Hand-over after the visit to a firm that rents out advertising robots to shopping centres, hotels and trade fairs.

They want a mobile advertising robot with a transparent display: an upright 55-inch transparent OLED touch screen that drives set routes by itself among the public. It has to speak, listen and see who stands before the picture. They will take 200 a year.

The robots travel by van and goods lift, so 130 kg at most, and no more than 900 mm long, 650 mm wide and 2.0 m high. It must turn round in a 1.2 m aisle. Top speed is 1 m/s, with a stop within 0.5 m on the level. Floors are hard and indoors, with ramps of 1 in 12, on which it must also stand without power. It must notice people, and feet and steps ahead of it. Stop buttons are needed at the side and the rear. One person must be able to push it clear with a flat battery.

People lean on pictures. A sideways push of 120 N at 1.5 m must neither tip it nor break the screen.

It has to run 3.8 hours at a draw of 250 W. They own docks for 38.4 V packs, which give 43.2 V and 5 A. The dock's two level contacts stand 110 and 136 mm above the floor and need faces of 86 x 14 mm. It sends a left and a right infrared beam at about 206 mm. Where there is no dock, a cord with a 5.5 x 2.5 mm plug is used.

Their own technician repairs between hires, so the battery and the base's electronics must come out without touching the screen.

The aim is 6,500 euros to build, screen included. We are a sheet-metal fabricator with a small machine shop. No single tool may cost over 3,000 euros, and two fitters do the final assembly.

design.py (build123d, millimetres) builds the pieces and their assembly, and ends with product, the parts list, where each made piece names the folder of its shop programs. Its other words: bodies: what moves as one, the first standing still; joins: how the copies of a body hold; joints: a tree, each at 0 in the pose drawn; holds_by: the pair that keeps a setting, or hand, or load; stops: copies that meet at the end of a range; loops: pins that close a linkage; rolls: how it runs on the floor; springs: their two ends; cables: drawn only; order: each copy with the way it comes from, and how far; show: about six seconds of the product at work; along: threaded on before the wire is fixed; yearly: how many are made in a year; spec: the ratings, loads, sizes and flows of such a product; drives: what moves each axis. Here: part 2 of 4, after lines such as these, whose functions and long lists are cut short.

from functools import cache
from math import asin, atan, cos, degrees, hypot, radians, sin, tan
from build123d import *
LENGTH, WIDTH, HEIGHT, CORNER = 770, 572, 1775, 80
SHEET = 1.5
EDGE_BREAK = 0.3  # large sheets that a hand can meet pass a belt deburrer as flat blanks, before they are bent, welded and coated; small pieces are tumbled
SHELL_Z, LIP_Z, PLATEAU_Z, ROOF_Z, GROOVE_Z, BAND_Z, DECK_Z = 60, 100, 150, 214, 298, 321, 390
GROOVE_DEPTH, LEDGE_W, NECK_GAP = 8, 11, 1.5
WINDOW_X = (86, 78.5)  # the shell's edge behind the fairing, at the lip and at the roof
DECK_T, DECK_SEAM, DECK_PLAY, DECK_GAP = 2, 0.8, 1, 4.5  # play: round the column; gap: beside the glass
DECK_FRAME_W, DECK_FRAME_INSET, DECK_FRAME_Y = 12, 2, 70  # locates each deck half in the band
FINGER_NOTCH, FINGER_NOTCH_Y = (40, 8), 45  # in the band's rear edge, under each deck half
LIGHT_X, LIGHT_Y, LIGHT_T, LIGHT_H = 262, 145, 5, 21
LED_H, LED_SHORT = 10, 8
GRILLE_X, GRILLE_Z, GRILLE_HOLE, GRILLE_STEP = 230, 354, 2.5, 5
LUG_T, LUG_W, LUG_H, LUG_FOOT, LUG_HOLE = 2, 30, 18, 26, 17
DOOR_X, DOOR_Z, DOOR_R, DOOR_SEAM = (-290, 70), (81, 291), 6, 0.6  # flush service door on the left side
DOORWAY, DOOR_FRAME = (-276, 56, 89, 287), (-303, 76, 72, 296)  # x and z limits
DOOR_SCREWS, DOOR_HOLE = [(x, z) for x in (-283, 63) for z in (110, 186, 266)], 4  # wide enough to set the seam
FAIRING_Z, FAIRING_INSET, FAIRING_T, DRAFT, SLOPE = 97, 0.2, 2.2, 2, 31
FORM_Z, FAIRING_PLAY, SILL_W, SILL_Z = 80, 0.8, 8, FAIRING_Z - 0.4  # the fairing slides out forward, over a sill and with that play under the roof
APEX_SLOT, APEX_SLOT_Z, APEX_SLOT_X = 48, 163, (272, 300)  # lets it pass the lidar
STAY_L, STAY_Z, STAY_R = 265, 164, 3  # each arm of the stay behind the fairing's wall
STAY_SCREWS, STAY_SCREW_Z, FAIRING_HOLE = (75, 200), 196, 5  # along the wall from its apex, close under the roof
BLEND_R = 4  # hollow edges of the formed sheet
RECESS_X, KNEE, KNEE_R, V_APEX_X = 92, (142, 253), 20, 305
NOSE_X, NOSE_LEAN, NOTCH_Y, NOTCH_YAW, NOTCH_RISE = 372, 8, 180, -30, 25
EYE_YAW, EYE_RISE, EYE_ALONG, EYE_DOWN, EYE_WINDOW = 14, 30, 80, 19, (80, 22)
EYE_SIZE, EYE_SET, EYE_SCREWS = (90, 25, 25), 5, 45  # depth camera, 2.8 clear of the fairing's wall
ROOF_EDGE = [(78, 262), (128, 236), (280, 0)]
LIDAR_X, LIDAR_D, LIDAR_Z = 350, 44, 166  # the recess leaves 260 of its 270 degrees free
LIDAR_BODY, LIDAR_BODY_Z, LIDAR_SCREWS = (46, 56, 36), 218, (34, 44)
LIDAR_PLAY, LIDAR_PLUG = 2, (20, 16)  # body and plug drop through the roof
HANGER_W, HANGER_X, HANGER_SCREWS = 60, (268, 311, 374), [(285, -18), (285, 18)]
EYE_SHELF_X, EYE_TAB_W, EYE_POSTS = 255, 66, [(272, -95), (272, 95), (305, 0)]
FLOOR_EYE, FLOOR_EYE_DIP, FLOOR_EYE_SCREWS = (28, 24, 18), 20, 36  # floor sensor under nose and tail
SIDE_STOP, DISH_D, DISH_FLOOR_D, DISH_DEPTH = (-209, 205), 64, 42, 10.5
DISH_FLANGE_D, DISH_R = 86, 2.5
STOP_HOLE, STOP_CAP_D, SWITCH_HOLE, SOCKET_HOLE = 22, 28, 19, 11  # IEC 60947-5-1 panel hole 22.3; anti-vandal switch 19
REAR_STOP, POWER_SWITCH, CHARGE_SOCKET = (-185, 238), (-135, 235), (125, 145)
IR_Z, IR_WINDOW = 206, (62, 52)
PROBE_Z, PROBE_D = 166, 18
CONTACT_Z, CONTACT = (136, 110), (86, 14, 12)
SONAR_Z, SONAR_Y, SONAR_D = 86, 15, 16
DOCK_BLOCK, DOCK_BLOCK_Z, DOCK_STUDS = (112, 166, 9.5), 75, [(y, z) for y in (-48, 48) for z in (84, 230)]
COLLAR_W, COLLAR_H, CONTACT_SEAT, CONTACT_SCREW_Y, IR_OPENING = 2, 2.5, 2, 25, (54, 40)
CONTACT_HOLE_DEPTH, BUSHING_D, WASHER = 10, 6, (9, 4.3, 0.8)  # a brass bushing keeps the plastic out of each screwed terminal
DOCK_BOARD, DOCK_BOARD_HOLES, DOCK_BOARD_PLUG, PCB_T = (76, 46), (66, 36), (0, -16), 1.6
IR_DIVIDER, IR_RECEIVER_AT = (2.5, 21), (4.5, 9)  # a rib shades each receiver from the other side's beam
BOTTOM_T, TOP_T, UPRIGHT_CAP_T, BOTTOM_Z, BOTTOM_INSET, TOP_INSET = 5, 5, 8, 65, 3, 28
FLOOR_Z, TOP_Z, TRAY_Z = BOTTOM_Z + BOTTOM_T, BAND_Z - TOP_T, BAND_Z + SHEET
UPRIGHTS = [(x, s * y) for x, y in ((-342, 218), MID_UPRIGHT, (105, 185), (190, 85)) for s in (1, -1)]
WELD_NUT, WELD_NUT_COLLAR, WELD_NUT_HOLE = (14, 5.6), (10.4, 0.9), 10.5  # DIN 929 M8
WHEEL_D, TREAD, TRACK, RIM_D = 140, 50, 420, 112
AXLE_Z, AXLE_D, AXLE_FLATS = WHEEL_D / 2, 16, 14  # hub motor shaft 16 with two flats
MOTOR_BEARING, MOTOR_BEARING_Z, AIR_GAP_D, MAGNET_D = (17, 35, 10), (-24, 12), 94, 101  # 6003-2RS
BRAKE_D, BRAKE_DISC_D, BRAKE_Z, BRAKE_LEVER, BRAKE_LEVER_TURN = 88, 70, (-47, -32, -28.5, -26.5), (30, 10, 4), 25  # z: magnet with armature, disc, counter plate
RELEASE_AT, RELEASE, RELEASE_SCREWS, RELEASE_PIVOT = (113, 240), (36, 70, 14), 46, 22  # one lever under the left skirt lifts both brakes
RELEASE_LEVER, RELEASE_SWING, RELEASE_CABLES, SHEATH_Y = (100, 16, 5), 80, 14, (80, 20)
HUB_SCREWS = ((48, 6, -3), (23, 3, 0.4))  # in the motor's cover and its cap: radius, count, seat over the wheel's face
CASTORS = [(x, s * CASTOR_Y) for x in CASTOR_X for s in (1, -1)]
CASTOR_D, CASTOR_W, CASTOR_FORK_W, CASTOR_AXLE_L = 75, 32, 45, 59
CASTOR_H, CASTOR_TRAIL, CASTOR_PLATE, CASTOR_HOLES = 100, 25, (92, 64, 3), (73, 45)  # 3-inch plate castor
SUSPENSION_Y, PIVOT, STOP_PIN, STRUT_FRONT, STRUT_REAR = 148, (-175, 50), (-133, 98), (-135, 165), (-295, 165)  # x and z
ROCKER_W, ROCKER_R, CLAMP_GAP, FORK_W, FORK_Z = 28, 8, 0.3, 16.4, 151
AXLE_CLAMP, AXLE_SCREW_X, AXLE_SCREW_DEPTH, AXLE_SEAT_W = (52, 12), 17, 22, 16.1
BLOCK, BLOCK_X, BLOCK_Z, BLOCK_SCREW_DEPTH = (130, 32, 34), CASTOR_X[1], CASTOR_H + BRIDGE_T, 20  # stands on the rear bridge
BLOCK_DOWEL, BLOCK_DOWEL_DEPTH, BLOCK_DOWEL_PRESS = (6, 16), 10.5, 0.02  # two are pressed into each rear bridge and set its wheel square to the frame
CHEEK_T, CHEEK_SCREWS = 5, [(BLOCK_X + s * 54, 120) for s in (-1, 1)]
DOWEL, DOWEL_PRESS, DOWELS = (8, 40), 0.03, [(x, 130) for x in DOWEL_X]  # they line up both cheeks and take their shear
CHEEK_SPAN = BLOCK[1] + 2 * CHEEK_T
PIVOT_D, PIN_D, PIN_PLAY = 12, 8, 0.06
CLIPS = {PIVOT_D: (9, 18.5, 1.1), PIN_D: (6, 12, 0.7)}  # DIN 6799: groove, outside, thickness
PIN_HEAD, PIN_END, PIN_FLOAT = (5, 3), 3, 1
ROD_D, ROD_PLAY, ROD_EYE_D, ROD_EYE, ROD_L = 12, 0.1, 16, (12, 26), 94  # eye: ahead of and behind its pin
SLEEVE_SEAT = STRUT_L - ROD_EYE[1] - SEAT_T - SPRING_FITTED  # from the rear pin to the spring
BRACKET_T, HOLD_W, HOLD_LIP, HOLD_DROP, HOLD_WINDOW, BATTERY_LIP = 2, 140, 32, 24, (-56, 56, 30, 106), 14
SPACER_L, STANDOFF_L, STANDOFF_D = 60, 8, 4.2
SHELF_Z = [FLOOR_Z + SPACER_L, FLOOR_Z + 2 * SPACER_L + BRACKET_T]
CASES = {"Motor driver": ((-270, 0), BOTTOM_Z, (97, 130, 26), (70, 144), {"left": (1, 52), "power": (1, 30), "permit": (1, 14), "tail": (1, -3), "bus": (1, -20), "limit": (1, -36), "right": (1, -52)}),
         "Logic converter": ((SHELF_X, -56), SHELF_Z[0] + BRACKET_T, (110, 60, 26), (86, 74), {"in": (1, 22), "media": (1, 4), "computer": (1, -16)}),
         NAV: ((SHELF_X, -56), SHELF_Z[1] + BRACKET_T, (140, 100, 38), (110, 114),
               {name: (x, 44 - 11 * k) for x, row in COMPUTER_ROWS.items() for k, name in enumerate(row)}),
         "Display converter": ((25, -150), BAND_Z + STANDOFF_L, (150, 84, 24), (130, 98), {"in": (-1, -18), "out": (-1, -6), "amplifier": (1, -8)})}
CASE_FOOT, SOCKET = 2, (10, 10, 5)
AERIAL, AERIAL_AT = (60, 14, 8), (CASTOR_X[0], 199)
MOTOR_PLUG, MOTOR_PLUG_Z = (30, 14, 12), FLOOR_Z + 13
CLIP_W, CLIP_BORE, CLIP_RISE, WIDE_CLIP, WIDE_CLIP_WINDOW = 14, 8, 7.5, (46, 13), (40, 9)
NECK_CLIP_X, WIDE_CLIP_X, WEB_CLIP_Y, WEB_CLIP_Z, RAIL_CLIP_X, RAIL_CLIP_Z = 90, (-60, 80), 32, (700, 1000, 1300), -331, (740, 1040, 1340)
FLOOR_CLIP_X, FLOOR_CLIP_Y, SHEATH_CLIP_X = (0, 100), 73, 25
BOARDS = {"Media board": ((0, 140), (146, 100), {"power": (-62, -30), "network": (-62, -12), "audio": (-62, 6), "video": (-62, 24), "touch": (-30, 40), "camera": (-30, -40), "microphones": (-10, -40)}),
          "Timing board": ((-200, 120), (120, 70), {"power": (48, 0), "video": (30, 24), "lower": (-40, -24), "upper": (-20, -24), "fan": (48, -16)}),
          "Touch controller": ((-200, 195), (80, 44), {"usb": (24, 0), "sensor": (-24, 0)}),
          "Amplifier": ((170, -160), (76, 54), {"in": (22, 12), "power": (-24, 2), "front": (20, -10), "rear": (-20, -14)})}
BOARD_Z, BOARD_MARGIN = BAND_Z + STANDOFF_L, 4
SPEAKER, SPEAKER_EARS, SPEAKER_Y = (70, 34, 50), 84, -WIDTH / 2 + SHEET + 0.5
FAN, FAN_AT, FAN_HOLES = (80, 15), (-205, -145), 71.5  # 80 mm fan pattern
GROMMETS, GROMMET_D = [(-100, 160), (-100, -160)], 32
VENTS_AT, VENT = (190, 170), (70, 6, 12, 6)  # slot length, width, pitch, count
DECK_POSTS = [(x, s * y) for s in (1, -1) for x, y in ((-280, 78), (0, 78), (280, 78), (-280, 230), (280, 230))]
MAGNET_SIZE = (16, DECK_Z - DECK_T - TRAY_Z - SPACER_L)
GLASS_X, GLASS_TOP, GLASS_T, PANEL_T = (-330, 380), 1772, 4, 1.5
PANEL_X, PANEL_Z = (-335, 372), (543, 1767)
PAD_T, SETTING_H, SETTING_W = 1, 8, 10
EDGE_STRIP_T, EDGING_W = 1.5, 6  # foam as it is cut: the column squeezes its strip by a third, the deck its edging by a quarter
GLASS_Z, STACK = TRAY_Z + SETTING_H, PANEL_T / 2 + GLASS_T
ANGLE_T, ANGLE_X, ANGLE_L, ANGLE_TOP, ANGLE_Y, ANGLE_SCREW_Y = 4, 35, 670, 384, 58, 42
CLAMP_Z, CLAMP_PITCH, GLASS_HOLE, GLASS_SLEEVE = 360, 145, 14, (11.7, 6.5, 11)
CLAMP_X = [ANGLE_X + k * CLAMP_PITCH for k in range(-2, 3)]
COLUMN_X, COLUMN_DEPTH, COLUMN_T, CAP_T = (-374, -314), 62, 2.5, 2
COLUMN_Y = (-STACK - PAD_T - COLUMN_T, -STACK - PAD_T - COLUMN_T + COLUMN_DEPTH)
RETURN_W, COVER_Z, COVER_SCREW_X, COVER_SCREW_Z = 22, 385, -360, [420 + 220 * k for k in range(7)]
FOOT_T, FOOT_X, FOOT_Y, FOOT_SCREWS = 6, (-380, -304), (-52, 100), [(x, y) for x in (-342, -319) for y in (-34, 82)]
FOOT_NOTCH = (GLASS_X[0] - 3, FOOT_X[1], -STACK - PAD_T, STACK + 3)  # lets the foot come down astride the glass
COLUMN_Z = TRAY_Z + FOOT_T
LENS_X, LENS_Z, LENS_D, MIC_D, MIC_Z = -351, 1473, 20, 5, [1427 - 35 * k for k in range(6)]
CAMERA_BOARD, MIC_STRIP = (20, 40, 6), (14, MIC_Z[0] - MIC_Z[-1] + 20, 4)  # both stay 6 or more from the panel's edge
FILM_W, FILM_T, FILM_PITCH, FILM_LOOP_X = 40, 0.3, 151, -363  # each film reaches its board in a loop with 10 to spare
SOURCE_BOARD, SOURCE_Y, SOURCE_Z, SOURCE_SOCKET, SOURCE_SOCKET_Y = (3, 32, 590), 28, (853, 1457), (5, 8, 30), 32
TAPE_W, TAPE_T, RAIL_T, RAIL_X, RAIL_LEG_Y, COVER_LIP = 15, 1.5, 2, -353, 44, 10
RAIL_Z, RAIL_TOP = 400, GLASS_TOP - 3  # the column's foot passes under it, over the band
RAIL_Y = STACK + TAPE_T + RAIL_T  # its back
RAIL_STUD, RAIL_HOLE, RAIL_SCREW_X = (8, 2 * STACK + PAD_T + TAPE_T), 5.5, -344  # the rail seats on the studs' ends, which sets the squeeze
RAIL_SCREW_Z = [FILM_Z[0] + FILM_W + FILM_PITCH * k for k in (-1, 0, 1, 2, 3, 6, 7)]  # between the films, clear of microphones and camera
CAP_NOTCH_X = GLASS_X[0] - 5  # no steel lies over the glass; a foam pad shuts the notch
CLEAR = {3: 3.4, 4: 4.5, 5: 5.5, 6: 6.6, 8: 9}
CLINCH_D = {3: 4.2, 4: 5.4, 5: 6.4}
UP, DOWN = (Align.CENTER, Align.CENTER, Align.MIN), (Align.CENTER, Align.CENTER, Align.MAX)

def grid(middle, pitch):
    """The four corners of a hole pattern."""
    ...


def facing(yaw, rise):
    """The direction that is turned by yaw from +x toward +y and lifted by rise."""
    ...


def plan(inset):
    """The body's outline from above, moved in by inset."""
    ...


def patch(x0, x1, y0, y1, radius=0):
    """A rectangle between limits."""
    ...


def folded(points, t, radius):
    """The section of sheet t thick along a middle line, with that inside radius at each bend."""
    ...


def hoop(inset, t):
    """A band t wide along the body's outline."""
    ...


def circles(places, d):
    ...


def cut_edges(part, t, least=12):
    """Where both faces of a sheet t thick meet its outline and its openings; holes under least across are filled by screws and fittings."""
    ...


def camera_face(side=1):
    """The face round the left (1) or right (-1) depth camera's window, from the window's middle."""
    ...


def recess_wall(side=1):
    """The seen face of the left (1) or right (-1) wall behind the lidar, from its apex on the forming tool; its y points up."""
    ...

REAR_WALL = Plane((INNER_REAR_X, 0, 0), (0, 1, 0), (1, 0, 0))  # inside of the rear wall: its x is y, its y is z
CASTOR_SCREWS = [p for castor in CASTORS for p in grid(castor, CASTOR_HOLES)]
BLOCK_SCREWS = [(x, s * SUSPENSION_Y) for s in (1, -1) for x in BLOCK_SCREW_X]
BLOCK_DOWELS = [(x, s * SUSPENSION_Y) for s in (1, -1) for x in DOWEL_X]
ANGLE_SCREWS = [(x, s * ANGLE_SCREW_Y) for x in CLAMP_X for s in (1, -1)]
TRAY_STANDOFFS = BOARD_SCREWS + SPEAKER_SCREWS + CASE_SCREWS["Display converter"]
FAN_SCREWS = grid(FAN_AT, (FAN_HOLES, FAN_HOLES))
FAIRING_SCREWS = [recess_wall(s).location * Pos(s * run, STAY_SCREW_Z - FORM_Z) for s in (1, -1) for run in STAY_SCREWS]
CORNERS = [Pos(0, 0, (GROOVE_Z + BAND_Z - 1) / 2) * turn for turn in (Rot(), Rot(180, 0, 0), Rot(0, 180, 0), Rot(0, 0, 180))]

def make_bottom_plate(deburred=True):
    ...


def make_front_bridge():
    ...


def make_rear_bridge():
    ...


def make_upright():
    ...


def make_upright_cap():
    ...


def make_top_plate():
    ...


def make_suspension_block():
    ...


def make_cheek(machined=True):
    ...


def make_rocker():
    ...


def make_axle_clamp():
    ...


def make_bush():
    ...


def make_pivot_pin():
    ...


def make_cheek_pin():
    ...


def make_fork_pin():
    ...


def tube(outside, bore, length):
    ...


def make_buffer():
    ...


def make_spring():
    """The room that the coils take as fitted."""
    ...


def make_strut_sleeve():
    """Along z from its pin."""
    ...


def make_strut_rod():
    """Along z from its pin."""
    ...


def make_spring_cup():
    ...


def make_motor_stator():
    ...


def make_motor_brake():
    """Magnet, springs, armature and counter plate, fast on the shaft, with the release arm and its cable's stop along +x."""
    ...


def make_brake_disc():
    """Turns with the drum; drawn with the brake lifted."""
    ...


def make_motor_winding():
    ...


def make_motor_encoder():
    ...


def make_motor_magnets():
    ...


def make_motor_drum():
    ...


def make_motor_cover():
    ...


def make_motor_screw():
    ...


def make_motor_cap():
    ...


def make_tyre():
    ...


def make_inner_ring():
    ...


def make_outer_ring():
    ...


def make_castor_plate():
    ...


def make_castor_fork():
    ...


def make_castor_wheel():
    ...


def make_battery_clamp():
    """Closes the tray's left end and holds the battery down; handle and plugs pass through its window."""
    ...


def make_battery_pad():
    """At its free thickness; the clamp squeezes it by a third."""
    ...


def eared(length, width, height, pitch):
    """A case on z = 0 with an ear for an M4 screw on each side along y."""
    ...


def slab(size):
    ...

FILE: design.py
# Front sensors
def make_camera_shelf():
    """Lies at its place in the robot, with a tab bent down behind each depth camera."""
    mid_z, tabs = SHELF_Z[0] + BRACKET_T / 2, []
    with BuildPart() as plate:
        for side in (1, -1):
            back = camera_face(side).offset(-EYE_SET - EYE_SIZE[2] - BRACKET_T / 2)
            bend = back.origin + back.y_dir * (mid_z - back.origin.Z) / back.y_dir.Z
            ahead, leg = facing(side * EYE_YAW, 0), (bend - back.origin).length + EYE_SIZE[1] / 2
            with BuildSketch(Plane(bend, ahead, -back.x_dir)):
                add(folded([(-14, 0), (0, 0), (leg * sin(radians(EYE_RISE)), -leg * cos(radians(EYE_RISE)))], BRACKET_T, BRACKET_T))
            extrude(amount=EYE_TAB_W / 2, both=True)
            with BuildSketch(back):
                add(circles([(-EYE_SCREWS / 2, 0), (EYE_SCREWS / 2, 0)], CLEAR[3]))
            extrude(amount=BRACKET_T, both=True, mode=Mode.SUBTRACT)
            tabs.append([tuple(bend - ahead * 8 + back.x_dir * side * k * (EYE_TAB_W / 2 + 12))[:2] for k in (-1, 1)])
        with BuildSketch(Plane.XY.offset(SHELF_Z[0])):
            (inner, outer), (right_inner, right_outer) = tabs
            Polygon((EYE_SHELF_X, right_outer[1]), right_outer, right_inner, inner, outer, (EYE_SHELF_X, outer[1]), align=None)
            add([circles(EYE_POSTS, CLEAR[5]), circles([(LIDAR_X, 0)], LIDAR_D + 2 * LIDAR_PLAY)], mode=Mode.SUBTRACT)  # the lidar's head passes on its way out
        extrude(amount=BRACKET_T)
    return plate.part


def make_depth_camera():
    with BuildPart() as camera:
        with BuildSketch():
            SlotOverall(*EYE_SIZE[:2])
        extrude(amount=-EYE_SIZE[2])
        with Locations((-25, 0), (0, 0), (25, 0)):  # projector and two lenses
            Cylinder(4.5, 1, align=DOWN, mode=Mode.SUBTRACT)
        with Locations((-EYE_SCREWS / 2, 0, -EYE_SIZE[2]), (EYE_SCREWS / 2, 0, -EYE_SIZE[2])):
            Cylinder(3 / 2, 6, align=UP, mode=Mode.SUBTRACT)
    return camera.part


def make_lidar_hanger():
    top, low = TOP_Z - BRACKET_T / 2, LIDAR_BODY_Z + LIDAR_BODY[2] + BRACKET_T / 2
    with BuildPart() as hanger:
        with BuildSketch(Plane.XZ):
            add(folded([(HANGER_X[0], top), (HANGER_X[1], top), (HANGER_X[1], low), (HANGER_X[2], low)], BRACKET_T, BRACKET_T))
        extrude(amount=HANGER_W / 2, both=True)
        with BuildSketch():
            add([circles(HANGER_SCREWS, CLEAR[4]), circles(grid((LIDAR_X, 0), LIDAR_SCREWS), CLINCH_D[3])])
        extrude(amount=TOP_Z, mode=Mode.SUBTRACT)
    return hanger.part


def make_lidar():
    """Hangs head down from z = 0."""
    with BuildPart() as lidar:
        Cylinder(LIDAR_D / 2, LIDAR_BODY_Z + LIDAR_BODY[2] - LIDAR_Z, align=DOWN)
        fillet(lidar.edges().sort_by(Axis.Z)[0], 8)
        with BuildSketch():
            RectangleRounded(*LIDAR_BODY[:2], 4)
        extrude(amount=-LIDAR_BODY[2])
        with GridLocations(*LIDAR_SCREWS, 2, 2):
            Hole(CLEAR[3] / 2)
    return lidar.part


def make_floor_sensor():
    """Hangs from z = 0 and looks along +x, dipped."""
    length, _, height = FLOOR_EYE
    face = Plane((length / 2 - height / 2 * tan(radians(FLOOR_EYE_DIP)), 0, -height / 2), (0, 1, 0), facing(0, -FLOOR_EYE_DIP))
    with BuildPart() as sensor:
        add(eared(*FLOOR_EYE, FLOOR_EYE_SCREWS).rotate(Axis.X, 180))
        split(bisect_by=face, keep=Keep.BOTTOM)
        with BuildSketch(face):
            SlotOverall(14, 7)
        extrude(amount=-1, mode=Mode.SUBTRACT)
        Box(*SOCKET, align=UP)
    return sensor.part


# Shell: most of these pieces lie at their x and y in the robot, some of them drawn at z = 0
def make_shell(deburred=True):
    with BuildPart() as shell:
        with BuildSketch(Plane.XY.offset(SHELL_Z)):
            add(hoop(0, SHEET))
        extrude(amount=GROOVE_Z - SHELL_Z)
        with BuildSketch(Plane.XZ):  # front recess
            Polygon((WINDOW_X[0], SILL_Z), (LENGTH, SILL_Z), (LENGTH, ROOF_Z), (WINDOW_X[1], ROOF_Z), align=None)
        extrude(amount=WIDTH, both=True, mode=Mode.SUBTRACT)
        with BuildSketch(Plane.XZ):
            add(circles([SIDE_STOP], DISH_D))
        extrude(amount=WIDTH, mode=Mode.SUBTRACT)
        with BuildSketch(Plane.XZ):
            add(patch(*DOOR_X, *DOOR_Z, DOOR_R))
        extrude(amount=-WIDTH, mode=Mode.SUBTRACT)
        with BuildSketch(REAR_WALL):
            with Locations((0, IR_Z)):
                RectangleRounded(IR_WINDOW[0] + 0.6, IR_WINDOW[1] + 0.6, 2)
            with Locations(*[(0, z) for z in CONTACT_Z]):
                SlotOverall(CONTACT[0] + 2 * COLLAR_W + 0.8, CONTACT[1] + 2 * COLLAR_W + 0.8)
            add([circles([(0, PROBE_Z)], PROBE_D + 1), circles([(-SONAR_Y, SONAR_Z), (SONAR_Y, SONAR_Z)], SONAR_D + 1)])
            add([circles([REAR_STOP], STOP_HOLE + 0.3), circles([POWER_SWITCH], SWITCH_HOLE + 0.3), circles([CHARGE_SOCKET], SOCKET_HOLE + 0.3)])
        extrude(amount=-SHEET, mode=Mode.SUBTRACT)
        if deburred:
            chamfer(cut_edges(shell.part, SHEET), EDGE_BREAK)
    return shell.part


def make_door(deburred=True):
    """Its outside lies on y = 0."""
    with BuildPart() as door:
        with BuildSketch(Plane.XZ):
            add(patch(DOOR_X[0] + DOOR_SEAM, DOOR_X[1] - DOOR_SEAM, DOOR_Z[0] + DOOR_SEAM, DOOR_Z[1] - DOOR_SEAM, DOOR_R - DOOR_SEAM))
            add(circles(DOOR_SCREWS, DOOR_HOLE), mode=Mode.SUBTRACT)
        extrude(amount=SHEET)
        if deburred:
            chamfer(cut_edges(door.part, SHEET), EDGE_BREAK)
    return door.part


def make_door_frame():
    with BuildPart() as frame:
        with BuildSketch(Plane.XZ):
            add(patch(*DOOR_FRAME, 3))
            add([patch(*DOORWAY, 3), circles(DOOR_SCREWS, CLINCH_D[3])], mode=Mode.SUBTRACT)
        extrude(amount=SHEET)
    return frame.part


def make_ledge():
    with BuildPart() as ledge:
        with BuildSketch():
            add(hoop(SHEET, LEDGE_W - SHEET))
        extrude(amount=SHEET)
    return ledge.part


def make_neck():
    with BuildPart() as neck:
        with BuildSketch(Plane.XY.offset(GROOVE_Z)):
            add(hoop(GROOVE_DEPTH, SHEET))
        extrude(amount=BAND_Z - NECK_GAP - GROOVE_Z)
        with Locations(*CORNERS):  # a slot behind each light
            with Locations((LIGHT_X + LED_SHORT - 1, LIGHT_Y + LED_SHORT - 1)):
                Box(LENGTH / 2, WIDTH / 2, LED_H + 1, align=(Align.MIN, Align.MIN, Align.CENTER), mode=Mode.SUBTRACT)
    return neck.part


def make_recess_roof():
    with BuildPart() as roof:
        with BuildSketch():
            add(plan(SHEET))
            edge = [(ROOF_EDGE[0][0], WIDTH), *ROOF_EDGE]
            Polygon((LENGTH, -WIDTH), (LENGTH, WIDTH), *edge, *[(x, -y) for x, y in edge[-2::-1]], align=None, mode=Mode.INTERSECT)
            with Locations((LIDAR_X, 0)):
                RectangleRounded(LIDAR_BODY[0] + 2 * LIDAR_PLAY, LIDAR_BODY[1] + 2 * LIDAR_PLAY, 4, mode=Mode.SUBTRACT)
            add(patch(LIDAR_X - LIDAR_BODY[0] / 2 - LIDAR_PLUG[0], LIDAR_X, -LIDAR_PLUG[1] / 2, LIDAR_PLUG[1] / 2, 4), mode=Mode.SUBTRACT)
        extrude(amount=SHEET)
    return roof.part


def make_recess_stay():
    """A V under the roof that backs the fairing's wall, takes its screws and shuts its slot."""
    left, right = (recess_wall(s).z_dir for s in (1, -1))
    ridge = right.cross(left).normalized()
    section = Plane((V_APEX_X - (FAIRING_T + SHEET / 2) / left.X, 0, FORM_Z), Vector(0, 1, 0).cross(ridge), ridge)
    arm = section.to_local_coords(section.origin + ridge.cross(left) * STAY_L)
    with BuildPart() as stay:
        with BuildSketch(section):
            add(folded([(arm.X, -arm.Y), (0, 0), (arm.X, arm.Y)], SHEET, STAY_R))
        extrude(amount=ROOF_Z)
        with Locations((0, 0, STAY_Z)):
            Box(LENGTH, WIDTH, ROOF_Z - STAY_Z, align=UP, mode=Mode.INTERSECT)
        with Locations(*FAIRING_SCREWS):
            Hole(CLINCH_D[4] / 2, 3 * FAIRING_T)
    return stay.part


def make_sill():
    with BuildPart() as sill:
        with BuildSketch():
            add(hoop(SHEET, SILL_W))
            add(patch(WINDOW_X[0], LENGTH, -WIDTH, WIDTH), mode=Mode.INTERSECT)
        extrude(amount=SHEET)
    return sill.part


def make_lug():
    with BuildPart() as lug:
        with BuildSketch(Plane.XZ):
            add(folded([(LUG_T / 2, LUG_H), (LUG_T / 2, LUG_T / 2), (LUG_FOOT, LUG_T / 2)], LUG_T, LUG_T))
        extrude(amount=LUG_W / 2, both=True)
        with Locations((LUG_HOLE, 0)):
            Hole(CLINCH_D[5] / 2)
    return lug.part


def dish_line():
    """The middle of the dish's wall, as radius and height over its floor."""
    return [(STOP_HOLE / 2 + 0.15, -SHEET / 2), (DISH_FLOOR_D / 2, -SHEET / 2), (DISH_D / 2 - 0.5, DISH_DEPTH - SHEET / 2), (DISH_FLANGE_D / 2, DISH_DEPTH - SHEET / 2)]


def make_button_dish():
    with BuildPart() as dish:
        with BuildSketch(Plane.XZ):
            add(folded(dish_line(), SHEET, DISH_R))
        revolve(axis=Axis.Z)
    return dish.part


@cache
def fairing_form():
    """The seen side of the front recess as a solid that runs on past the trim lines."""
    base_z, top_z, back_x, wing_y = FORM_Z, ROOF_Z + 10, RECESS_X - 40, WIDTH / 2 + 12
    foot_x = LENGTH / 2 - FAIRING_INSET - (LIP_Z - FAIRING_Z) * tan(radians(DRAFT))
    with BuildPart(mode=Mode.PRIVATE) as notches:  # the depth cameras look out of these
        with Locations((V_APEX_X, 0, LIP_Z)):
            Box(LENGTH / 4, WIDTH / 2, PLATEAU_Z, align=Align.MIN)
        split(bisect_by=camera_face())
        split(bisect_by=Plane((NOSE_X - NOTCH_Y * tan(radians(EYE_YAW)), NOTCH_Y, PLATEAU_Z), z_dir=facing(NOTCH_YAW, NOTCH_RISE)))
        fillet(notches.edges().filter_by(lambda e: 1 < e.center().Y < WIDTH / 2 - 1 and e.center().Z < LIP_Z + PLATEAU_Z - 10 and e.center().X < V_APEX_X + LENGTH / 4 - 15), BLEND_R)
        mirror(about=Plane.XZ)
    with BuildPart(mode=Mode.PRIVATE) as form:
        with BuildSketch(Plane.XY.offset(base_z)):
            add(plan(FAIRING_INSET - (FAIRING_Z - base_z) * tan(radians(DRAFT))))
        extrude(amount=LIP_Z - base_z, taper=DRAFT)
        extrude(form.faces().sort_by(Axis.Z)[-1], amount=PLATEAU_Z - LIP_Z, taper=SLOPE)
        with BuildSketch(Plane.XZ):  # nose between the cameras
            Polygon((V_APEX_X, LIP_Z), (foot_x, LIP_Z), (foot_x - NOSE_LEAN, PLATEAU_Z), (V_APEX_X, PLATEAU_Z), align=None)
        extrude(amount=NOTCH_Y / 2, both=True)
        add(notches, mode=Mode.SUBTRACT)
        split(bisect_by=Plane.YZ.offset(back_x + 15))
        with BuildSketch(Plane.XY.offset(base_z)) as wedge:  # fills the lidar's blind sector
            wing_x = RECESS_X - (wing_y - WIDTH / 2) * (KNEE[0] - RECESS_X) / (WIDTH / 2 - KNEE[1])
            half = [(back_x, wing_y), (wing_x, wing_y), KNEE]
            Polygon(*[(x, -y) for x, y in half], (V_APEX_X, 0), *half[::-1], align=None)
            fillet(wedge.vertices().filter_by_position(Axis.X, RECESS_X, LENGTH), KNEE_R)
        extrude(amount=top_z - base_z, taper=DRAFT)
        fillet(form.edges().filter_by(lambda e: e.is_interior and e.center().X < V_APEX_X), BLEND_R)
    return form.part.solid()


def apex_slot():
    return patch(*APEX_SLOT_X, -APEX_SLOT / 2, APEX_SLOT / 2, 7)


def make_fairing():
    form = fairing_form()
    with BuildPart() as fairing:
        add(form)
        add(form.offset_3d(None, -FAIRING_T, kind=Kind.ARC), mode=Mode.SUBTRACT)
        with Locations((RECESS_X - 15, 0, FAIRING_Z)):
            Box(LENGTH / 2, WIDTH, ROOF_Z - FAIRING_PLAY - FAIRING_Z, align=(Align.MIN, Align.CENTER, Align.MIN), mode=Mode.INTERSECT)
        with BuildSketch(camera_face(1), camera_face(-1)):
            SlotOverall(*EYE_WINDOW)
        extrude(amount=2 * FAIRING_T, both=True, mode=Mode.SUBTRACT)
        with BuildSketch(Plane.XY.offset(APEX_SLOT_Z)):
            add(apex_slot())
        extrude(amount=ROOF_Z - APEX_SLOT_Z, mode=Mode.SUBTRACT)
        with Locations(*FAIRING_SCREWS):
            Hole(FAIRING_HOLE / 2, 2 * FAIRING_T)
    return fairing.part


def corner_strip(inset, t, short, height):
    """A strip round the front left corner, about z = 0."""
    with BuildPart() as strip:
        with BuildSketch():
            add(hoop(inset, t))
            add(patch(LIGHT_X + short, LENGTH, LIGHT_Y + short, WIDTH), mode=Mode.INTERSECT)
        extrude(amount=height / 2, both=True)
    return strip.part


def make_diffuser():
    return corner_strip(GROOVE_DEPTH - LIGHT_T, LIGHT_T, 0, LIGHT_H)


def make_led_strip():
    return corner_strip(GROOVE_DEPTH, 2, LED_SHORT, LED_H)


# Rear fittings, drawn on the inside of the rear wall: z points into the robot
def make_dock_block():
    with BuildPart() as block:
        with BuildSketch():
            add(patch(-DOCK_BLOCK[0] / 2, DOCK_BLOCK[0] / 2, DOCK_BLOCK_Z, DOCK_BLOCK_Z + DOCK_BLOCK[1], 5))
            with Locations((0, IR_Z)):
                RectangleRounded(*IR_OPENING, 3, mode=Mode.SUBTRACT)
            with Locations((0, IR_Z + IR_OPENING[1] / 2)):
                Rectangle(*IR_DIVIDER, align=(Align.CENTER, Align.MAX))
            add([circles(DOCK_STUDS, 7), circles([(0, PROBE_Z)], PROBE_D + 0.4), circles([(-SONAR_Y, SONAR_Z), (SONAR_Y, SONAR_Z)], SONAR_D + 0.4)], mode=Mode.SUBTRACT)
        extrude(amount=DOCK_BLOCK[2])
        with Locations(*[(0, z) for z in CONTACT_Z]):
            with GridLocations(2 * CONTACT_SCREW_Y, 0, 2, 1):
                Hole(BUSHING_D / 2 + 0.25, 2 * DOCK_BLOCK[2])
        with BuildSketch():  # collars keep the contacts off the shell
            with Locations(*[(0, z) for z in CONTACT_Z]):
                SlotOverall(CONTACT[0] + 2 * COLLAR_W, CONTACT[1] + 2 * COLLAR_W)
        extrude(amount=-COLLAR_H)
        with BuildSketch(Plane.XY.offset(DOCK_BLOCK[2] - CONTACT_SEAT)):
            with Locations(*[(0, z) for z in CONTACT_Z]):
                SlotOverall(CONTACT[0] + 0.6, CONTACT[1] + 0.6)
        extrude(amount=-CONTACT[2], mode=Mode.SUBTRACT)
        with BuildSketch(Plane.XY.offset(DOCK_BLOCK[2])):
            add(circles(grid((0, IR_Z), DOCK_BOARD_HOLES), 2.3))
        extrude(amount=-DOCK_BLOCK[2], mode=Mode.SUBTRACT)
    return block.part


def make_charging_contact():
    with BuildPart() as contact:
        with BuildSketch():
            SlotOverall(*CONTACT[:2])
        extrude(amount=-CONTACT[2])
        with GridLocations(2 * CONTACT_SCREW_Y, 0, 2, 1):
            Cylinder(4 / 2, CONTACT_HOLE_DEPTH, align=DOWN, mode=Mode.SUBTRACT)
    return contact.part


def make_dock_window():
    with BuildPart() as window:
        with BuildSketch():
            RectangleRounded(*IR_WINDOW, 2)
        extrude(amount=SHEET)
    return window.part


def make_sonar():
    with BuildPart() as sonar:
        Box(2 * SONAR_Y + SONAR_D + 6, SONAR_D + 4, 4, align=UP)
        with GridLocations(2 * SONAR_Y, 0, 2, 1):
            Cylinder(SONAR_D / 2, DOCK_BLOCK[2] + SHEET, align=DOWN)
    return sonar.part


def make_probe():
    with BuildPart() as probe:
        Cylinder(PROBE_D / 2 + 3, 4, align=UP)
        Cylinder(PROBE_D / 2, DOCK_BLOCK[2] + SHEET + 0.5, align=DOWN)
    return probe.part


def panel_part(d, bezel_d, bezel_h, depth):
    """A threaded barrel behind a bezel that stands on z = 0."""
    with BuildPart() as part:
        Cylinder(bezel_d / 2, bezel_h, align=UP)
        chamfer(part.edges().sort_by(Axis.Z)[-1], 0.6)
        Cylinder(d / 2, depth, align=DOWN)
    return part.part


def make_stop_cap():
    with BuildPart() as cap:
        Cylinder(STOP_CAP_D / 2, 9, align=UP)
        fillet(cap.edges().sort_by(Axis.Z)[-1], 5)
        Cylinder(9, 4, align=DOWN)
    return cap.part


def make_power_switch():
    with BuildPart() as switch:
        add(panel_part(SWITCH_HOLE, 22, 2, 28))
        Cylinder(7, 2.6, align=UP)
    return switch.part


def make_charge_socket():
    with BuildPart() as socket:
        add(panel_part(SOCKET_HOLE, 14, 2, 16))
        Cylinder(2.9, 18, mode=Mode.SUBTRACT)
        Cylinder(1.25, 9, align=DOWN)
    return socket.part


# Tray and deck
def make_tray_floor():
    with BuildPart() as floor:
        with BuildSketch():
            add(plan(SHEET))
            add([circles(UPRIGHTS, 18), circles(GROMMETS, GROMMET_D), circles([FAN_AT], FAN[0] - 4)], mode=Mode.SUBTRACT)
            add([circles(TRAY_STANDOFFS, STANDOFF_D), circles(FAN_SCREWS, CLINCH_D[4])], mode=Mode.SUBTRACT)
            add([circles(FOOT_SCREWS, CLEAR[8] + 1), circles(ANGLE_SCREWS, CLEAR[5] + 1), circles(DECK_POSTS, CLEAR[5])], mode=Mode.SUBTRACT)
            with Locations(VENTS_AT):
                with GridLocations(0, VENT[2], 1, VENT[3]):
                    SlotOverall(*VENT[:2], mode=Mode.SUBTRACT)
        extrude(amount=SHEET)
    return floor.part

def make_band(deburred=True):
    with BuildPart() as band:
        with BuildSketch(Plane.XY.offset(BAND_Z)):
            add(hoop(0, SHEET))
        extrude(amount=DECK_Z - DECK_T - BAND_Z)
        with BuildSketch(Plane.XZ):  # speaker grilles
            with Locations((-GRILLE_X, GRILLE_Z), (GRILLE_X, GRILLE_Z)):
                Circle(GRILLE_HOLE / 2)
                for ring in (1, 2, 3):
                    with PolarLocations(ring * GRILLE_STEP, 6 * ring):
                        Circle(GRILLE_HOLE / 2)
        extrude(amount=WIDTH, mode=Mode.SUBTRACT)
        with BuildSketch(REAR_WALL):
            with Locations((-FINGER_NOTCH_Y, DECK_Z - DECK_T), (FINGER_NOTCH_Y, DECK_Z - DECK_T)):
                RectangleRounded(FINGER_NOTCH[0], 2 * FINGER_NOTCH[1], 4)
        extrude(amount=-SHEET, mode=Mode.SUBTRACT)
        if deburred:
            chamfer(cut_edges(band.part, SHEET, GRILLE_HOLE), EDGE_BREAK)
    return band.part


def deck_half(side, deburred):
    with BuildPart() as deck:
        with BuildSketch():
            add(plan(0))
            add(patch(-LENGTH, LENGTH, side * DECK_SEAM / 2, side * WIDTH), mode=Mode.INTERSECT)
            add(patch(GLASS_X[0], LENGTH, -STACK - DECK_GAP, STACK + DECK_GAP), mode=Mode.SUBTRACT)
            add(patch(COLUMN_X[0] - DECK_PLAY, COLUMN_X[1] + DECK_PLAY, COLUMN_Y[0] - DECK_PLAY, COLUMN_Y[1] + DECK_PLAY), mode=Mode.SUBTRACT)
        extrude(amount=DECK_T)
        if deburred:
            chamfer(cut_edges(deck.part, DECK_T), EDGE_BREAK)
    return deck.part


def make_left_deck(deburred=True):
    return deck_half(1, deburred)


def make_right_deck(deburred=True):
    return deck_half(-1, deburred)


def make_deck_frame():
    with BuildPart() as frame:
        with BuildSketch():
            add(hoop(DECK_FRAME_INSET, DECK_FRAME_W))
            add(patch(-LENGTH, LENGTH, DECK_FRAME_Y, WIDTH), mode=Mode.INTERSECT)
        extrude(amount=DECK_T)
    return frame.part


def make_speaker():
    """A closed box whose cone faces -y from y = 0."""
    with BuildPart() as speaker:
        Box(*SPEAKER, align=(Align.CENTER, Align.MIN, Align.MIN))
        with BuildSketch():
            with Locations((0, SPEAKER[1] - 8)):
                SlotOverall(SPEAKER_EARS + 10, 10)
                add(circles([(-SPEAKER_EARS / 2, 0), (SPEAKER_EARS / 2, 0)], CLEAR[3]), mode=Mode.SUBTRACT)
        extrude(amount=PCB_T)
        with Locations(Pos(0, 0, GRILLE_Z - BOARD_Z) * Rot(-90, 0, 0)):
            Cone(20, 7, 7, align=UP, mode=Mode.SUBTRACT)
    return speaker.part


def make_fan():
    with BuildPart() as fan:
        with BuildSketch():
            RectangleRounded(FAN[0], FAN[0], 4)
            Circle(FAN[0] / 2 - 2, mode=Mode.SUBTRACT)
            Circle(16)
            add(circles(grid((0, 0), (FAN_HOLES, FAN_HOLES)), CLEAR[4]), mode=Mode.SUBTRACT)
        extrude(amount=FAN[1])
        with Locations((0, 0, FAN[1] - 2)):
            with PolarLocations(FAN[0] / 4 + 7, 4):
                Box(FAN[0] / 2 - 15, 4, 2, align=UP)
        with Locations((0, 0, 6.5)):
            with PolarLocations(25, 7):
                Box(22, 15, 1, rotation=(35, 0, 0))
    return fan.part


def make_grommet():
    with BuildPart() as grommet:
        Cylinder(GROMMET_D / 2 + 2, SHEET + 4)
        with BuildSketch():
            Circle(GROMMET_D)
            Circle(GROMMET_D / 2, mode=Mode.SUBTRACT)
        extrude(amount=SHEET / 2, both=True, mode=Mode.SUBTRACT)
        Hole(GROMMET_D / 2 - 2.5)
    return grommet.part


# Screen: sheets stand on the XZ plane and grow toward -y
def make_glass():
    with BuildPart() as glass:
        with BuildSketch(Plane.XZ):
            add(patch(*GLASS_X, GLASS_Z, GLASS_TOP, 3))
            add(circles([(x, CLAMP_Z) for x in CLAMP_X], GLASS_HOLE), mode=Mode.SUBTRACT)
        extrude(amount=GLASS_T)
    return glass.part


def make_panel():
    with BuildPart() as panel:
        with BuildSketch(Plane.XZ):
            add(patch(*PANEL_X, *PANEL_Z))
        extrude(amount=PANEL_T)
    return panel.part


def make_interlayer():
    with BuildPart() as layer:
        with BuildSketch(Plane.XZ):
            add(patch(*GLASS_X, GLASS_Z, PANEL_Z[0] - 1, 3))
            add(circles([(x, CLAMP_Z) for x in CLAMP_X], GLASS_HOLE), mode=Mode.SUBTRACT)
        extrude(amount=PANEL_T)
    return layer.part


def make_driver_film():
    board_x, panel_y = RAIL_X - SOURCE_BOARD[0] - FILM_T / 2, (PANEL_T + FILM_T) / 2
    with BuildPart() as film:
        with BuildSketch():
            add(folded([(GLASS_X[0] - 0.5, panel_y), (FILM_LOOP_X, panel_y), (FILM_LOOP_X, SOURCE_Y - 16), (board_x, SOURCE_Y - 10), (board_x, SOURCE_Y - 2)], FILM_T, 3))
        extrude(amount=FILM_W / 2, both=True)
    return film.part


def make_source_board():
    """Its front lies on x = 0; the socket looks through the rail."""
    with BuildPart() as board:
        Box(*SOURCE_BOARD, align=(Align.MAX, Align.CENTER, Align.CENTER))
        with Locations((0, SOURCE_SOCKET_Y - SOURCE_Y, 0)):
            Box(*SOURCE_SOCKET, align=(Align.MIN, Align.CENTER, Align.CENTER))
    return board.part


def make_board_rail(deburred=True):
    leg_x, foot_y = RAIL_X + RAIL_T / 2, RAIL_Y - RAIL_T / 2
    with BuildPart() as rail:
        with BuildSketch(Plane.XY.offset(RAIL_Z)):
            add(folded([(COLUMN_X[1], foot_y), (leg_x, foot_y), (leg_x, RAIL_LEG_Y)], RAIL_T, RAIL_T))
        extrude(amount=RAIL_TOP - RAIL_Z)
        with BuildSketch(Plane.XZ):
            add(circles([(RAIL_SCREW_X, z) for z in RAIL_SCREW_Z], RAIL_HOLE))
        extrude(amount=-RAIL_Y, mode=Mode.SUBTRACT)
        with BuildSketch(Plane.YZ.offset(RAIL_X)):
            with Locations(*[(SOURCE_SOCKET_Y, z) for z in SOURCE_Z]):
                RectangleRounded(SOURCE_SOCKET[1] + 4, SOURCE_SOCKET[2] + 6, 2)
        extrude(amount=RAIL_T, mode=Mode.SUBTRACT)
        if deburred:
            chamfer(cut_edges(rail.part, RAIL_T), EDGE_BREAK)
    return rail.part


def make_rail_stud():
    with BuildPart() as stud:
        Cylinder(RAIL_STUD[0] / 2 + 0.75, 0.8, align=UP)
        Cylinder(RAIL_STUD[0] / 2, RAIL_STUD[1], align=UP)
        with Locations((0, 0, RAIL_STUD[1])):
            Cylinder(4 / 2, 7, align=DOWN, mode=Mode.SUBTRACT)
    return stud.part


def make_clamp_angle():
    wall_y, foot_z = STACK + PAD_T + ANGLE_T / 2, TRAY_Z + ANGLE_T / 2
    with BuildPart() as angle:
        with BuildSketch(Plane.YZ):
            add(folded([(wall_y, ANGLE_TOP), (wall_y, foot_z), (ANGLE_Y, foot_z)], ANGLE_T, ANGLE_T))
        extrude(amount=ANGLE_L / 2, both=True)
        with BuildSketch(Plane.XZ):
            add(circles([(x - ANGLE_X, CLAMP_Z) for x in CLAMP_X], CLEAR[6]))
        extrude(amount=-ANGLE_Y, mode=Mode.SUBTRACT)
        with Locations(*[(x - ANGLE_X, ANGLE_SCREW_Y, foot_z) for x in CLAMP_X]):
            Hole((CLEAR[5] + 1) / 2, ANGLE_T)
    return angle.part


def make_clamp_pad():
    with BuildPart() as pad:
        with BuildSketch(Plane.XZ):
            add(patch(ANGLE_X - ANGLE_L / 2, ANGLE_X + ANGLE_L / 2, GLASS_Z + 2, ANGLE_TOP - 1, 2))
            add(circles([(x, CLAMP_Z) for x in CLAMP_X], GLASS_HOLE), mode=Mode.SUBTRACT)
        extrude(amount=PAD_T)
    return pad.part


def make_setting_strip():
    with BuildPart() as strip:
        Box(ANGLE_L, SETTING_W, SETTING_H, align=UP)
    return strip.part


def make_glass_sleeve():
    return tube(*GLASS_SLEEVE)


def make_edge_strip():
    with BuildPart() as strip:
        with BuildSketch(Plane.XZ):
            add(patch(GLASS_X[0], COLUMN_X[1], GLASS_Z, GLASS_TOP, 3))
        extrude(amount=EDGE_STRIP_T)
    return strip.part


def make_glass_edging():
    """Lies round the glass on both clamp angles and fills the gap to the deck."""
    with BuildPart() as edging:
        with BuildSketch():
            add(patch(COLUMN_X[1] + DECK_PLAY, LENGTH / 2 - SHEET, -STACK - EDGING_W, STACK + EDGING_W, 1))
            add(patch(*GLASS_X, -STACK, STACK), mode=Mode.SUBTRACT)
        extrude(amount=DECK_Z - ANGLE_TOP)
    return edging.part


def make_cap_pad():
    with BuildPart() as pad:
        with BuildSketch():
            add(patch(CAP_NOTCH_X, COLUMN_X[1], COLUMN_Y[0] + COLUMN_T, RAIL_Y, 1))
        extrude(amount=HEIGHT - GLASS_TOP)
    return pad.part


def make_column(deburred=True):
    web_x, face_y, back_y = COLUMN_X[0] + COLUMN_T / 2, COLUMN_Y[0] + COLUMN_T / 2, COLUMN_Y[1] - SHEET - COLUMN_T / 2
    with BuildPart() as column:
        with BuildSketch(Plane.XY.offset(COLUMN_Z)):
            add(folded([(COLUMN_X[1], face_y), (web_x, face_y), (web_x, back_y), (COLUMN_X[0] + RETURN_W, back_y)], COLUMN_T, COLUMN_T))
        extrude(amount=HEIGHT - CAP_T - COLUMN_Z)
        with BuildSketch(Plane.XZ):
            add([circles([(LENS_X, LENS_Z)], LENS_D), circles([(LENS_X, z) for z in MIC_Z], MIC_D)])
        extrude(amount=COLUMN_DEPTH, mode=Mode.SUBTRACT)
        with BuildSketch(Plane.XZ):
            add(circles([(COVER_SCREW_X, z) for z in COVER_SCREW_Z], CLINCH_D[3]))
        extrude(amount=-COLUMN_DEPTH, mode=Mode.SUBTRACT)
        if deburred:
            chamfer(cut_edges(column.part, COLUMN_T, MIC_D), EDGE_BREAK)
    return column.part


def make_column_cover(deburred=True):
    back_y, side_x, lip_y = COLUMN_Y[1] - SHEET / 2, COLUMN_X[1] - SHEET / 2, RAIL_Y + SHEET / 2
    with BuildPart() as cover:
        with BuildSketch(Plane.XY.offset(COVER_Z)):
            add(folded([(COLUMN_X[0] + 4, back_y), (side_x, back_y), (side_x, lip_y), (COLUMN_X[1] - COVER_LIP, lip_y)], SHEET, SHEET))
        extrude(amount=HEIGHT - CAP_T - 0.5 - COVER_Z)
        with BuildSketch(Plane.XZ):
            add(circles([(COVER_SCREW_X, z) for z in COVER_SCREW_Z], CLEAR[3] + 0.4))
        extrude(amount=-COLUMN_DEPTH, mode=Mode.SUBTRACT)
        if deburred:
            chamfer(cut_edges(cover.part, SHEET), EDGE_BREAK)
    return cover.part


def make_column_foot():
    with BuildPart() as foot:
        with BuildSketch():
            add(patch(*FOOT_X, *FOOT_Y, 6))
            add([circles(FOOT_SCREWS, CLEAR[8]), patch(*FOOT_NOTCH)], mode=Mode.SUBTRACT)
        extrude(amount=FOOT_T)
    return foot.part


def make_column_cap():
    with BuildPart() as cap:
        with BuildSketch() as outline:
            add(patch(*COLUMN_X, *COLUMN_Y))
            fillet(outline.vertices().group_by(Axis.X)[0], 2 * COLUMN_T)
            add(patch(CAP_NOTCH_X, 0, -COLUMN_DEPTH, RAIL_Y, 1), mode=Mode.SUBTRACT)
        extrude(amount=CAP_T)
    return cap.part


def make_column_camera():
    with BuildPart() as camera:
        Box(*CAMERA_BOARD, align=DOWN)
        Cylinder(LENS_D / 2 - 0.3, COLUMN_T, align=UP)
        with Locations((0, 0, COLUMN_T)):
            Cylinder(5, 1, align=DOWN, mode=Mode.SUBTRACT)
    return camera.part


# Standard parts
def screw(d, length, head_d, head_h, key, dome=0):
    with BuildPart() as part:
        Cylinder(head_d / 2, head_h, align=UP)
        if dome:
            chamfer(part.edges().sort_by(Axis.Z)[-1], dome)
        Cylinder(d / 2, length, align=DOWN)
        with BuildSketch(Plane.XY.offset(head_h)):
            RegularPolygon(key / 2, 6, major_radius=False)
        extrude(amount=-0.6 * head_h, mode=Mode.SUBTRACT)
    return part.part


@cache
def cap_screw(d, length):
    """ISO 4762."""
    head_d, key = {3: (5.5, 2.5), 4: (7, 3), 5: (8.5, 4), 6: (10, 5), 8: (13, 6)}[d]
    return screw(d, length, head_d, d, key)


@cache
def button_screw(d, length):
    """ISO 7380."""
    head_d, key = {3: (5.7, 2), 4: (7.6, 2.5), 5: (9.5, 3), 6: (10.5, 4), 8: (14, 5)}[d]
    return screw(d, length, head_d, 0.55 * d, key, dome=0.35 * d)


def make_dowel(d, length):
    with BuildPart() as dowel:
        Cylinder(d / 2, length, align=UP)
        chamfer(dowel.edges().filter_by(GeomType.CIRCLE), d / 10)
    return dowel.part


def make_cable_clip():
    """Stands on z = 0; the cables run along x."""
    with BuildPart() as clip:
        with BuildSketch(Plane.YZ):
            add(patch(-CLIP_W / 2, CLIP_W / 2, 0, CLIP_RISE - CLIP_BORE / 2))
            add(circles([(0, CLIP_RISE)], CLIP_BORE + 3))
            add(circles([(0, CLIP_RISE)], CLIP_BORE), mode=Mode.SUBTRACT)
        extrude(amount=CLIP_W / 2, both=True)
    return clip.part


def make_wide_clip():
    with BuildPart() as clip:
        with BuildSketch(Plane.YZ):
            with Locations((0, WIDE_CLIP[1] / 2)):
                Rectangle(*WIDE_CLIP)
                RectangleRounded(*WIDE_CLIP_WINDOW, 2, mode=Mode.SUBTRACT)
        extrude(amount=CLIP_W / 2, both=True)
    return clip.part


@cache
def nut(d, across, height):
    with BuildPart() as part:
        with BuildSketch():
            RegularPolygon(across / 2, 6, major_radius=False)
            Circle(d / 2, mode=Mode.SUBTRACT)
        extrude(amount=height)
    return part.part


def make_weld_nut():
    with BuildPart() as part:
        add(nut(8, *WELD_NUT))
        Cylinder(WELD_NUT_COLLAR[0] / 2, WELD_NUT_COLLAR[1], align=DOWN)
        Hole(8 / 2)
    return part.part


@cache
def lock_nut(d):
    """ISO 7040."""
    across_flats, hexagon, height = {5: (8, 4.7, 6.2), 6: (10, 5.2, 7)}[d]
    with BuildPart() as part:
        add(nut(d, across_flats, hexagon))
        Cylinder(0.46 * across_flats, height, align=UP)
        Hole(d / 2)
    return part.part


def e_clip(d):
    """DIN 6799 for a pin of that diameter, open toward -y."""
    groove_d, outside, t = CLIPS[d]
    with BuildPart() as clip:
        with BuildSketch():
            Circle(outside / 2)
            Circle(groove_d / 2, mode=Mode.SUBTRACT)
            Rectangle(0.85 * groove_d, outside, align=(Align.CENTER, Align.MAX), mode=Mode.SUBTRACT)
        extrude(amount=t)
    return clip.part


def make_spacer():
    with BuildPart() as spacer:
        with BuildSketch():
            RegularPolygon(4, 6, major_radius=False)
        extrude(amount=SPACER_L)
        Cylinder(5 / 2, 7, align=DOWN)
        with Locations((0, 0, SPACER_L)):
            Cylinder(5 / 2, 12, align=DOWN, mode=Mode.SUBTRACT)
    return spacer.part


def make_magnet():
    with BuildPart() as magnet:
        Cylinder(MAGNET_SIZE[0] / 2, MAGNET_SIZE[1], align=UP)
        Cylinder(5 / 2, 8, align=DOWN)
    return magnet.part


@cache
def clinch_nut(d):
    outside, height = {3: (6.3, 1.5), 4: (7.9, 2), 5: (8.7, 2)}[d]
    with BuildPart() as part:
        Cylinder(outside / 2, height, align=UP)
        Cylinder(CLINCH_D[d] / 2, 0.9, align=DOWN)
        Hole(d / 2)
    return part.part


def make_weld_stud():
    with BuildPart() as stud:
        Cylinder(6.5 / 2, 1, align=UP)
        Cylinder(5 / 2, 18, align=UP)
    return stud.part


def on(places, z, flip=False):
    """Upright places at height z; flip turns them head down."""
    return [Pos(x, y, z) * Rot(180 * flip, 0, 0) for x, y in places]


def across(x, y, z, side):
    """A place whose z points along +y or -y, and whose y points up."""
    return Plane((x, y, z), (-side, 0, 0), (0, side, 0)).location


def rear(place, depth=0, outward=False):
    """A place on the inside of the rear wall, at that depth into the robot."""
    return REAR_WALL.location * Pos(*place, depth) * Rot(0, 180 * outward, 0)


def in_cheeks(point, reach):
    """Places on both suspensions that lie reach outside their middles and point outward."""
    return [across(point[0], s * (SUSPENSION_Y + reach), point[1], s) for s in SIDES]


def along_strut(x, way):
    return [Plane((x, s * SUSPENSION_Y, STRUT_REAR[1]), (0, 0, 1), (way, 0, 0)).location for s in SIDES]


SIDES = (1, -1)  # left, right
HUBS = [across(0, s * TRACK / 2, AXLE_Z, s) for s in SIDES]
BRAKES = [hub * Rot(0, 0, 270 + s * (90 - BRAKE_LEVER_TURN)) for hub, s in zip(HUBS, SIDES)]  # each release arm points astern and down, under its rocker
MIDDLES = [Pos(0, s * SUSPENSION_Y, 0) for s in SIDES]
EYES = [camera_face(s).offset(-EYE_SET).location for s in SIDES]
DISH = across(SIDE_STOP[0], -WIDTH / 2 + SHEET + DISH_DEPTH, SIDE_STOP[1], -1)
STOPS = [DISH, rear(REAR_STOP, -SHEET, True)]
POWER_BOARD_Z = SHELF_Z[0] + STANDOFF_L
CLIP_SEAT = PIN_FLOAT + 0.025
RETURN_Y, WEB_X, NECK_Y = COLUMN_Y[1] - SHEET - COLUMN_T, COLUMN_X[0] + COLUMN_T, WIDTH / 2 - GROOVE_DEPTH - SHEET  # inside faces
CLIPS_ON = {"Neck-1": [across(e * NECK_CLIP_X, s * NECK_Y, CORNERS[0].position.Z, -s) for s in SIDES for e in (1, -1)],
            "Column-1": [Plane((WEB_X, WEB_CLIP_Y, z), (0, 0, 1), (1, 0, 0)).location for z in WEB_CLIP_Z],
            "Board rail-1": [Plane((RAIL_CLIP_X, RAIL_Y, z), (0, 0, 1), (0, 1, 0)).location for z in RAIL_CLIP_Z],
            "Bottom plate-1": on([(x, s * FLOOR_CLIP_Y) for s in SIDES for x in FLOOR_CLIP_X], FLOOR_Z) + on([(SHEATH_CLIP_X, y) for y in SHEATH_Y], BOTTOM_Z, True)}
CABLE_CLIPS = [(host, place) for host, places in CLIPS_ON.items() for place in places]
RELEASE_SHAFT = (RELEASE_AT[0], RELEASE_AT[1] + RELEASE_PIVOT, BOTTOM_Z - RELEASE[2])
TERMINALS = [(s * CONTACT_SCREW_Y, z) for z in CONTACT_Z for s in SIDES]
BEHIND = Pos(0, 0, -SHEET) * Rot(180, 0, 0)  # a nut on the far side of the sheet

if __name__ == "__main__":
    upright, upright_cap, lug, spacer, magnet = make_upright(), make_upright_cap(), make_lug(), make_spacer(), make_magnet()
    castor_plate, castor_fork, castor_wheel = make_castor_plate(), make_castor_fork(), make_castor_wheel()
    block, cheek, rocker, axle_clamp, bush, buffer = make_suspension_block(), make_cheek(), make_rocker(), make_axle_clamp(), make_bush(), make_buffer()
    pivot_pin, cheek_pin, fork_pin, pivot_clip, pin_clip = make_pivot_pin(), make_cheek_pin(), make_fork_pin(), e_clip(PIVOT_D), e_clip(PIN_D)
    sleeve, rod, cup, spring = make_strut_sleeve(), make_strut_rod(), make_spring_cup(), make_spring()
    stator, winding, encoder, magnets, drum = make_motor_stator(), make_motor_winding(), make_motor_encoder(), make_motor_magnets(), make_motor_drum()
    motor_cover, motor_screw, motor_cap, tyre, inner_ring, outer_ring = make_motor_cover(), make_motor_screw(), make_motor_cap(), make_tyre(), make_inner_ring(), make_outer_ring()
    battery_clamp, battery_pad, depth_camera, diffuser, led_strip, contact = make_battery_clamp(), make_battery_pad(), make_depth_camera(), make_diffuser(), make_led_strip(), make_charging_contact()
    stop_body, stop_cap, aerial, weld_stud = panel_part(STOP_HOLE, 27, 3, 36), make_stop_cap(), slab(AERIAL), make_weld_stud()
    standoff, speaker, grommet, deck_frame = tube(STANDOFF_D, 3, STANDOFF_L), make_speaker(), make_grommet(), make_deck_frame()
    glass, film, source_board, angle, clamp_pad = make_glass(), make_driver_film(), make_source_board(), make_clamp_angle(), make_clamp_pad()
    glass_sleeve, rail_stud, floor_sensor, tapping_screw = make_glass_sleeve(), make_rail_stud(), make_floor_sensor(), screw(2.9, 9.5, 5.5, 2.4, 2, dome=1)
    dowel, cable_clip, wide_clip, motor_plug = make_dowel(*DOWEL), make_cable_clip(), make_wide_clip(), slab(MOTOR_PLUG)
    front_bridge, rear_bridge, block_dowel, weld_nut = make_front_bridge(), make_rear_bridge(), make_dowel(*BLOCK_DOWEL), make_weld_nut()
    brake, brake_disc = make_motor_brake(), make_brake_disc()
    bushing, washer = tube(BUSHING_D, WASHER[1], CONTACT_SEAT), tube(*WASHER)
    cased = {name: Pos(*case[0], case[1]) for name, case in CASES.items()}
    boards = {name: Pos(*board[0], BOARD_Z) for name, board in BOARDS.items()}
    cheek_faces = [(x, s * SUSPENSION_Y, z, s * e) for s in SIDES for e in (1, -1) for x, z in CHEEK_SCREWS]
    assembly = Compound(children=[
        Pos(0, 0, BOTTOM_Z) * make_bottom_plate(),  # Bottom plate-1
        *[p * front_bridge for p in on(CASTORS[:2], 0)],  # Front bridge
        *[p * Rot(0, 0, turn) * rear_bridge for p, turn in zip(on(CASTORS[2:], 0), (0, 180))],  # Rear bridge
        *[p * upright for p in on(UPRIGHTS, FLOOR_Z)],  # Upright
        *[p * upright_cap for p in on(UPRIGHTS, TOP_Z - UPRIGHT_CAP_T)],  # Upright cap
        Pos(0, 0, TOP_Z) * make_top_plate(),  # Top plate-1
        *[p * weld_nut for p in on(FOOT_SCREWS, TOP_Z, True)],  # Weld nut
        *[p * wide_clip for p in on([(x, 0) for x in WIDE_CLIP_X], TOP_Z, True)],  # Wide clip
        *[p * button_screw(8, 16) for p in on(UPRIGHTS, BAND_Z)],  # Top plate screw
        *[p * castor_plate for p in on(CASTORS, 0)],  # Castor plate
        *[p * castor_fork for p in on(CASTORS, 0)],  # Castor fork
        *[p * Pos(-CASTOR_TRAIL, 0, 0) * castor_wheel for p in on(CASTORS, CASTOR_D / 2)],  # Castor wheel
        *[p * button_screw(6, 10) for p in on(CASTOR_SCREWS, CASTOR_H - CASTOR_PLATE[2], True)],  # Castor screw
        *[p * block for p in MIDDLES],  # Suspension block
        *[p * button_screw(8, 20) for p in on(BLOCK_SCREWS, CASTOR_H, True)],  # Block screw
        *[p * block_dowel for p in on(BLOCK_DOWELS, CASTOR_H)],  # Block dowel
        *[p * dowel for point in DOWELS for p in in_cheeks(point, -DOWEL[1] / 2)],  # Dowel
        *[Pos(0, s * (SUSPENSION_Y + e * (BLOCK[1] + CHEEK_T) / 2), 0) * cheek for s in SIDES for e in (1, -1)],  # Cheek
        *[across(x, y + e * CHEEK_SPAN / 2, z, e) * cap_screw(8, 20) for x, y, z, e in cheek_faces],  # Cheek screw
        *[p * rocker for p in MIDDLES],  # Rocker
        *[across(PIVOT[0], s * (SUSPENSION_Y + e * ROCKER_W / 2), PIVOT[1], s * e) * bush for s in SIDES for e in (1, -1)],  # Bush
        *[p * pivot_pin for point in (PIVOT, STOP_PIN) for p in in_cheeks(point, CHEEK_SPAN / 2)],  # Pivot pin
        *[p * pivot_clip for point in (PIVOT, STOP_PIN) for p in in_cheeks(point, -CHEEK_SPAN / 2 - CLIP_SEAT - CLIPS[PIVOT_D][2])],  # Pivot clip
        *[p * cheek_pin for p in in_cheeks(STRUT_REAR, CHEEK_SPAN / 2)],  # Cheek pin
        *[p * pin_clip for p in in_cheeks(STRUT_REAR, -CHEEK_SPAN / 2 - CLIP_SEAT - CLIPS[PIN_D][2])],  # Cheek clip
        *[p * buffer for p in in_cheeks(STOP_PIN, (1 - BLOCK[1]) / 2)],  # Buffer
        *[p * fork_pin for p in in_cheeks(STRUT_FRONT, ROCKER_W / 2)],  # Fork pin
        *[p * pin_clip for p in in_cheeks(STRUT_FRONT, -ROCKER_W / 2 - CLIP_SEAT - CLIPS[PIN_D][2])],  # Fork clip
        *[p * sleeve for p in along_strut(STRUT_REAR[0], 1)],  # Strut sleeve
        *[p * spring for p in along_strut(STRUT_REAR[0] + SLEEVE_SEAT, 1)],  # Spring
        *[p * cup for p in along_strut(STRUT_FRONT[0] - ROD_EYE[1], -1)],  # Spring cup
        *[p * rod for p in along_strut(STRUT_FRONT[0], -1)],  # Strut rod
        *[p * Pos(0, 0, AXLE_Z - AXLE_FLATS / 2) * axle_clamp for p in MIDDLES],  # Axle clamp
        *[p * cap_screw(6, 25) for p in on([(e * AXLE_SCREW_X, s * SUSPENSION_Y) for s in SIDES for e in (1, -1)], AXLE_Z - AXLE_FLATS / 2 - AXLE_CLAMP[1], True)],  # Axle screw
        *[p * stator for p in HUBS],  # Motor stator
        *[p * brake for p in BRAKES],  # Motor brake
        *[p * brake_disc for p in HUBS],  # Brake disc
        *[p * winding for p in HUBS],  # Motor winding
        *[p * encoder for p in HUBS],  # Motor encoder
        *[p * Pos(0, 0, z) * inner_ring for p in HUBS for z in MOTOR_BEARING_Z],  # Motor bearing inner
        *[p * Pos(0, 0, z) * outer_ring for p in HUBS for z in MOTOR_BEARING_Z],  # Motor bearing outer
        *[p * drum for p in HUBS],  # Motor drum
        *[p * magnets for p in HUBS],  # Motor magnets
        *[p * motor_cover for p in HUBS],  # Motor cover
        *[p * Rot(0, 0, 360 / n * k) * Pos(r, 0, TREAD / 2 + seat) * motor_screw for p in HUBS for r, n, seat in HUB_SCREWS for k in range(n)],  # Motor screw
        *[p * motor_cap for p in HUBS],  # Motor cap
        *[p * tyre for p in HUBS],  # Tyre
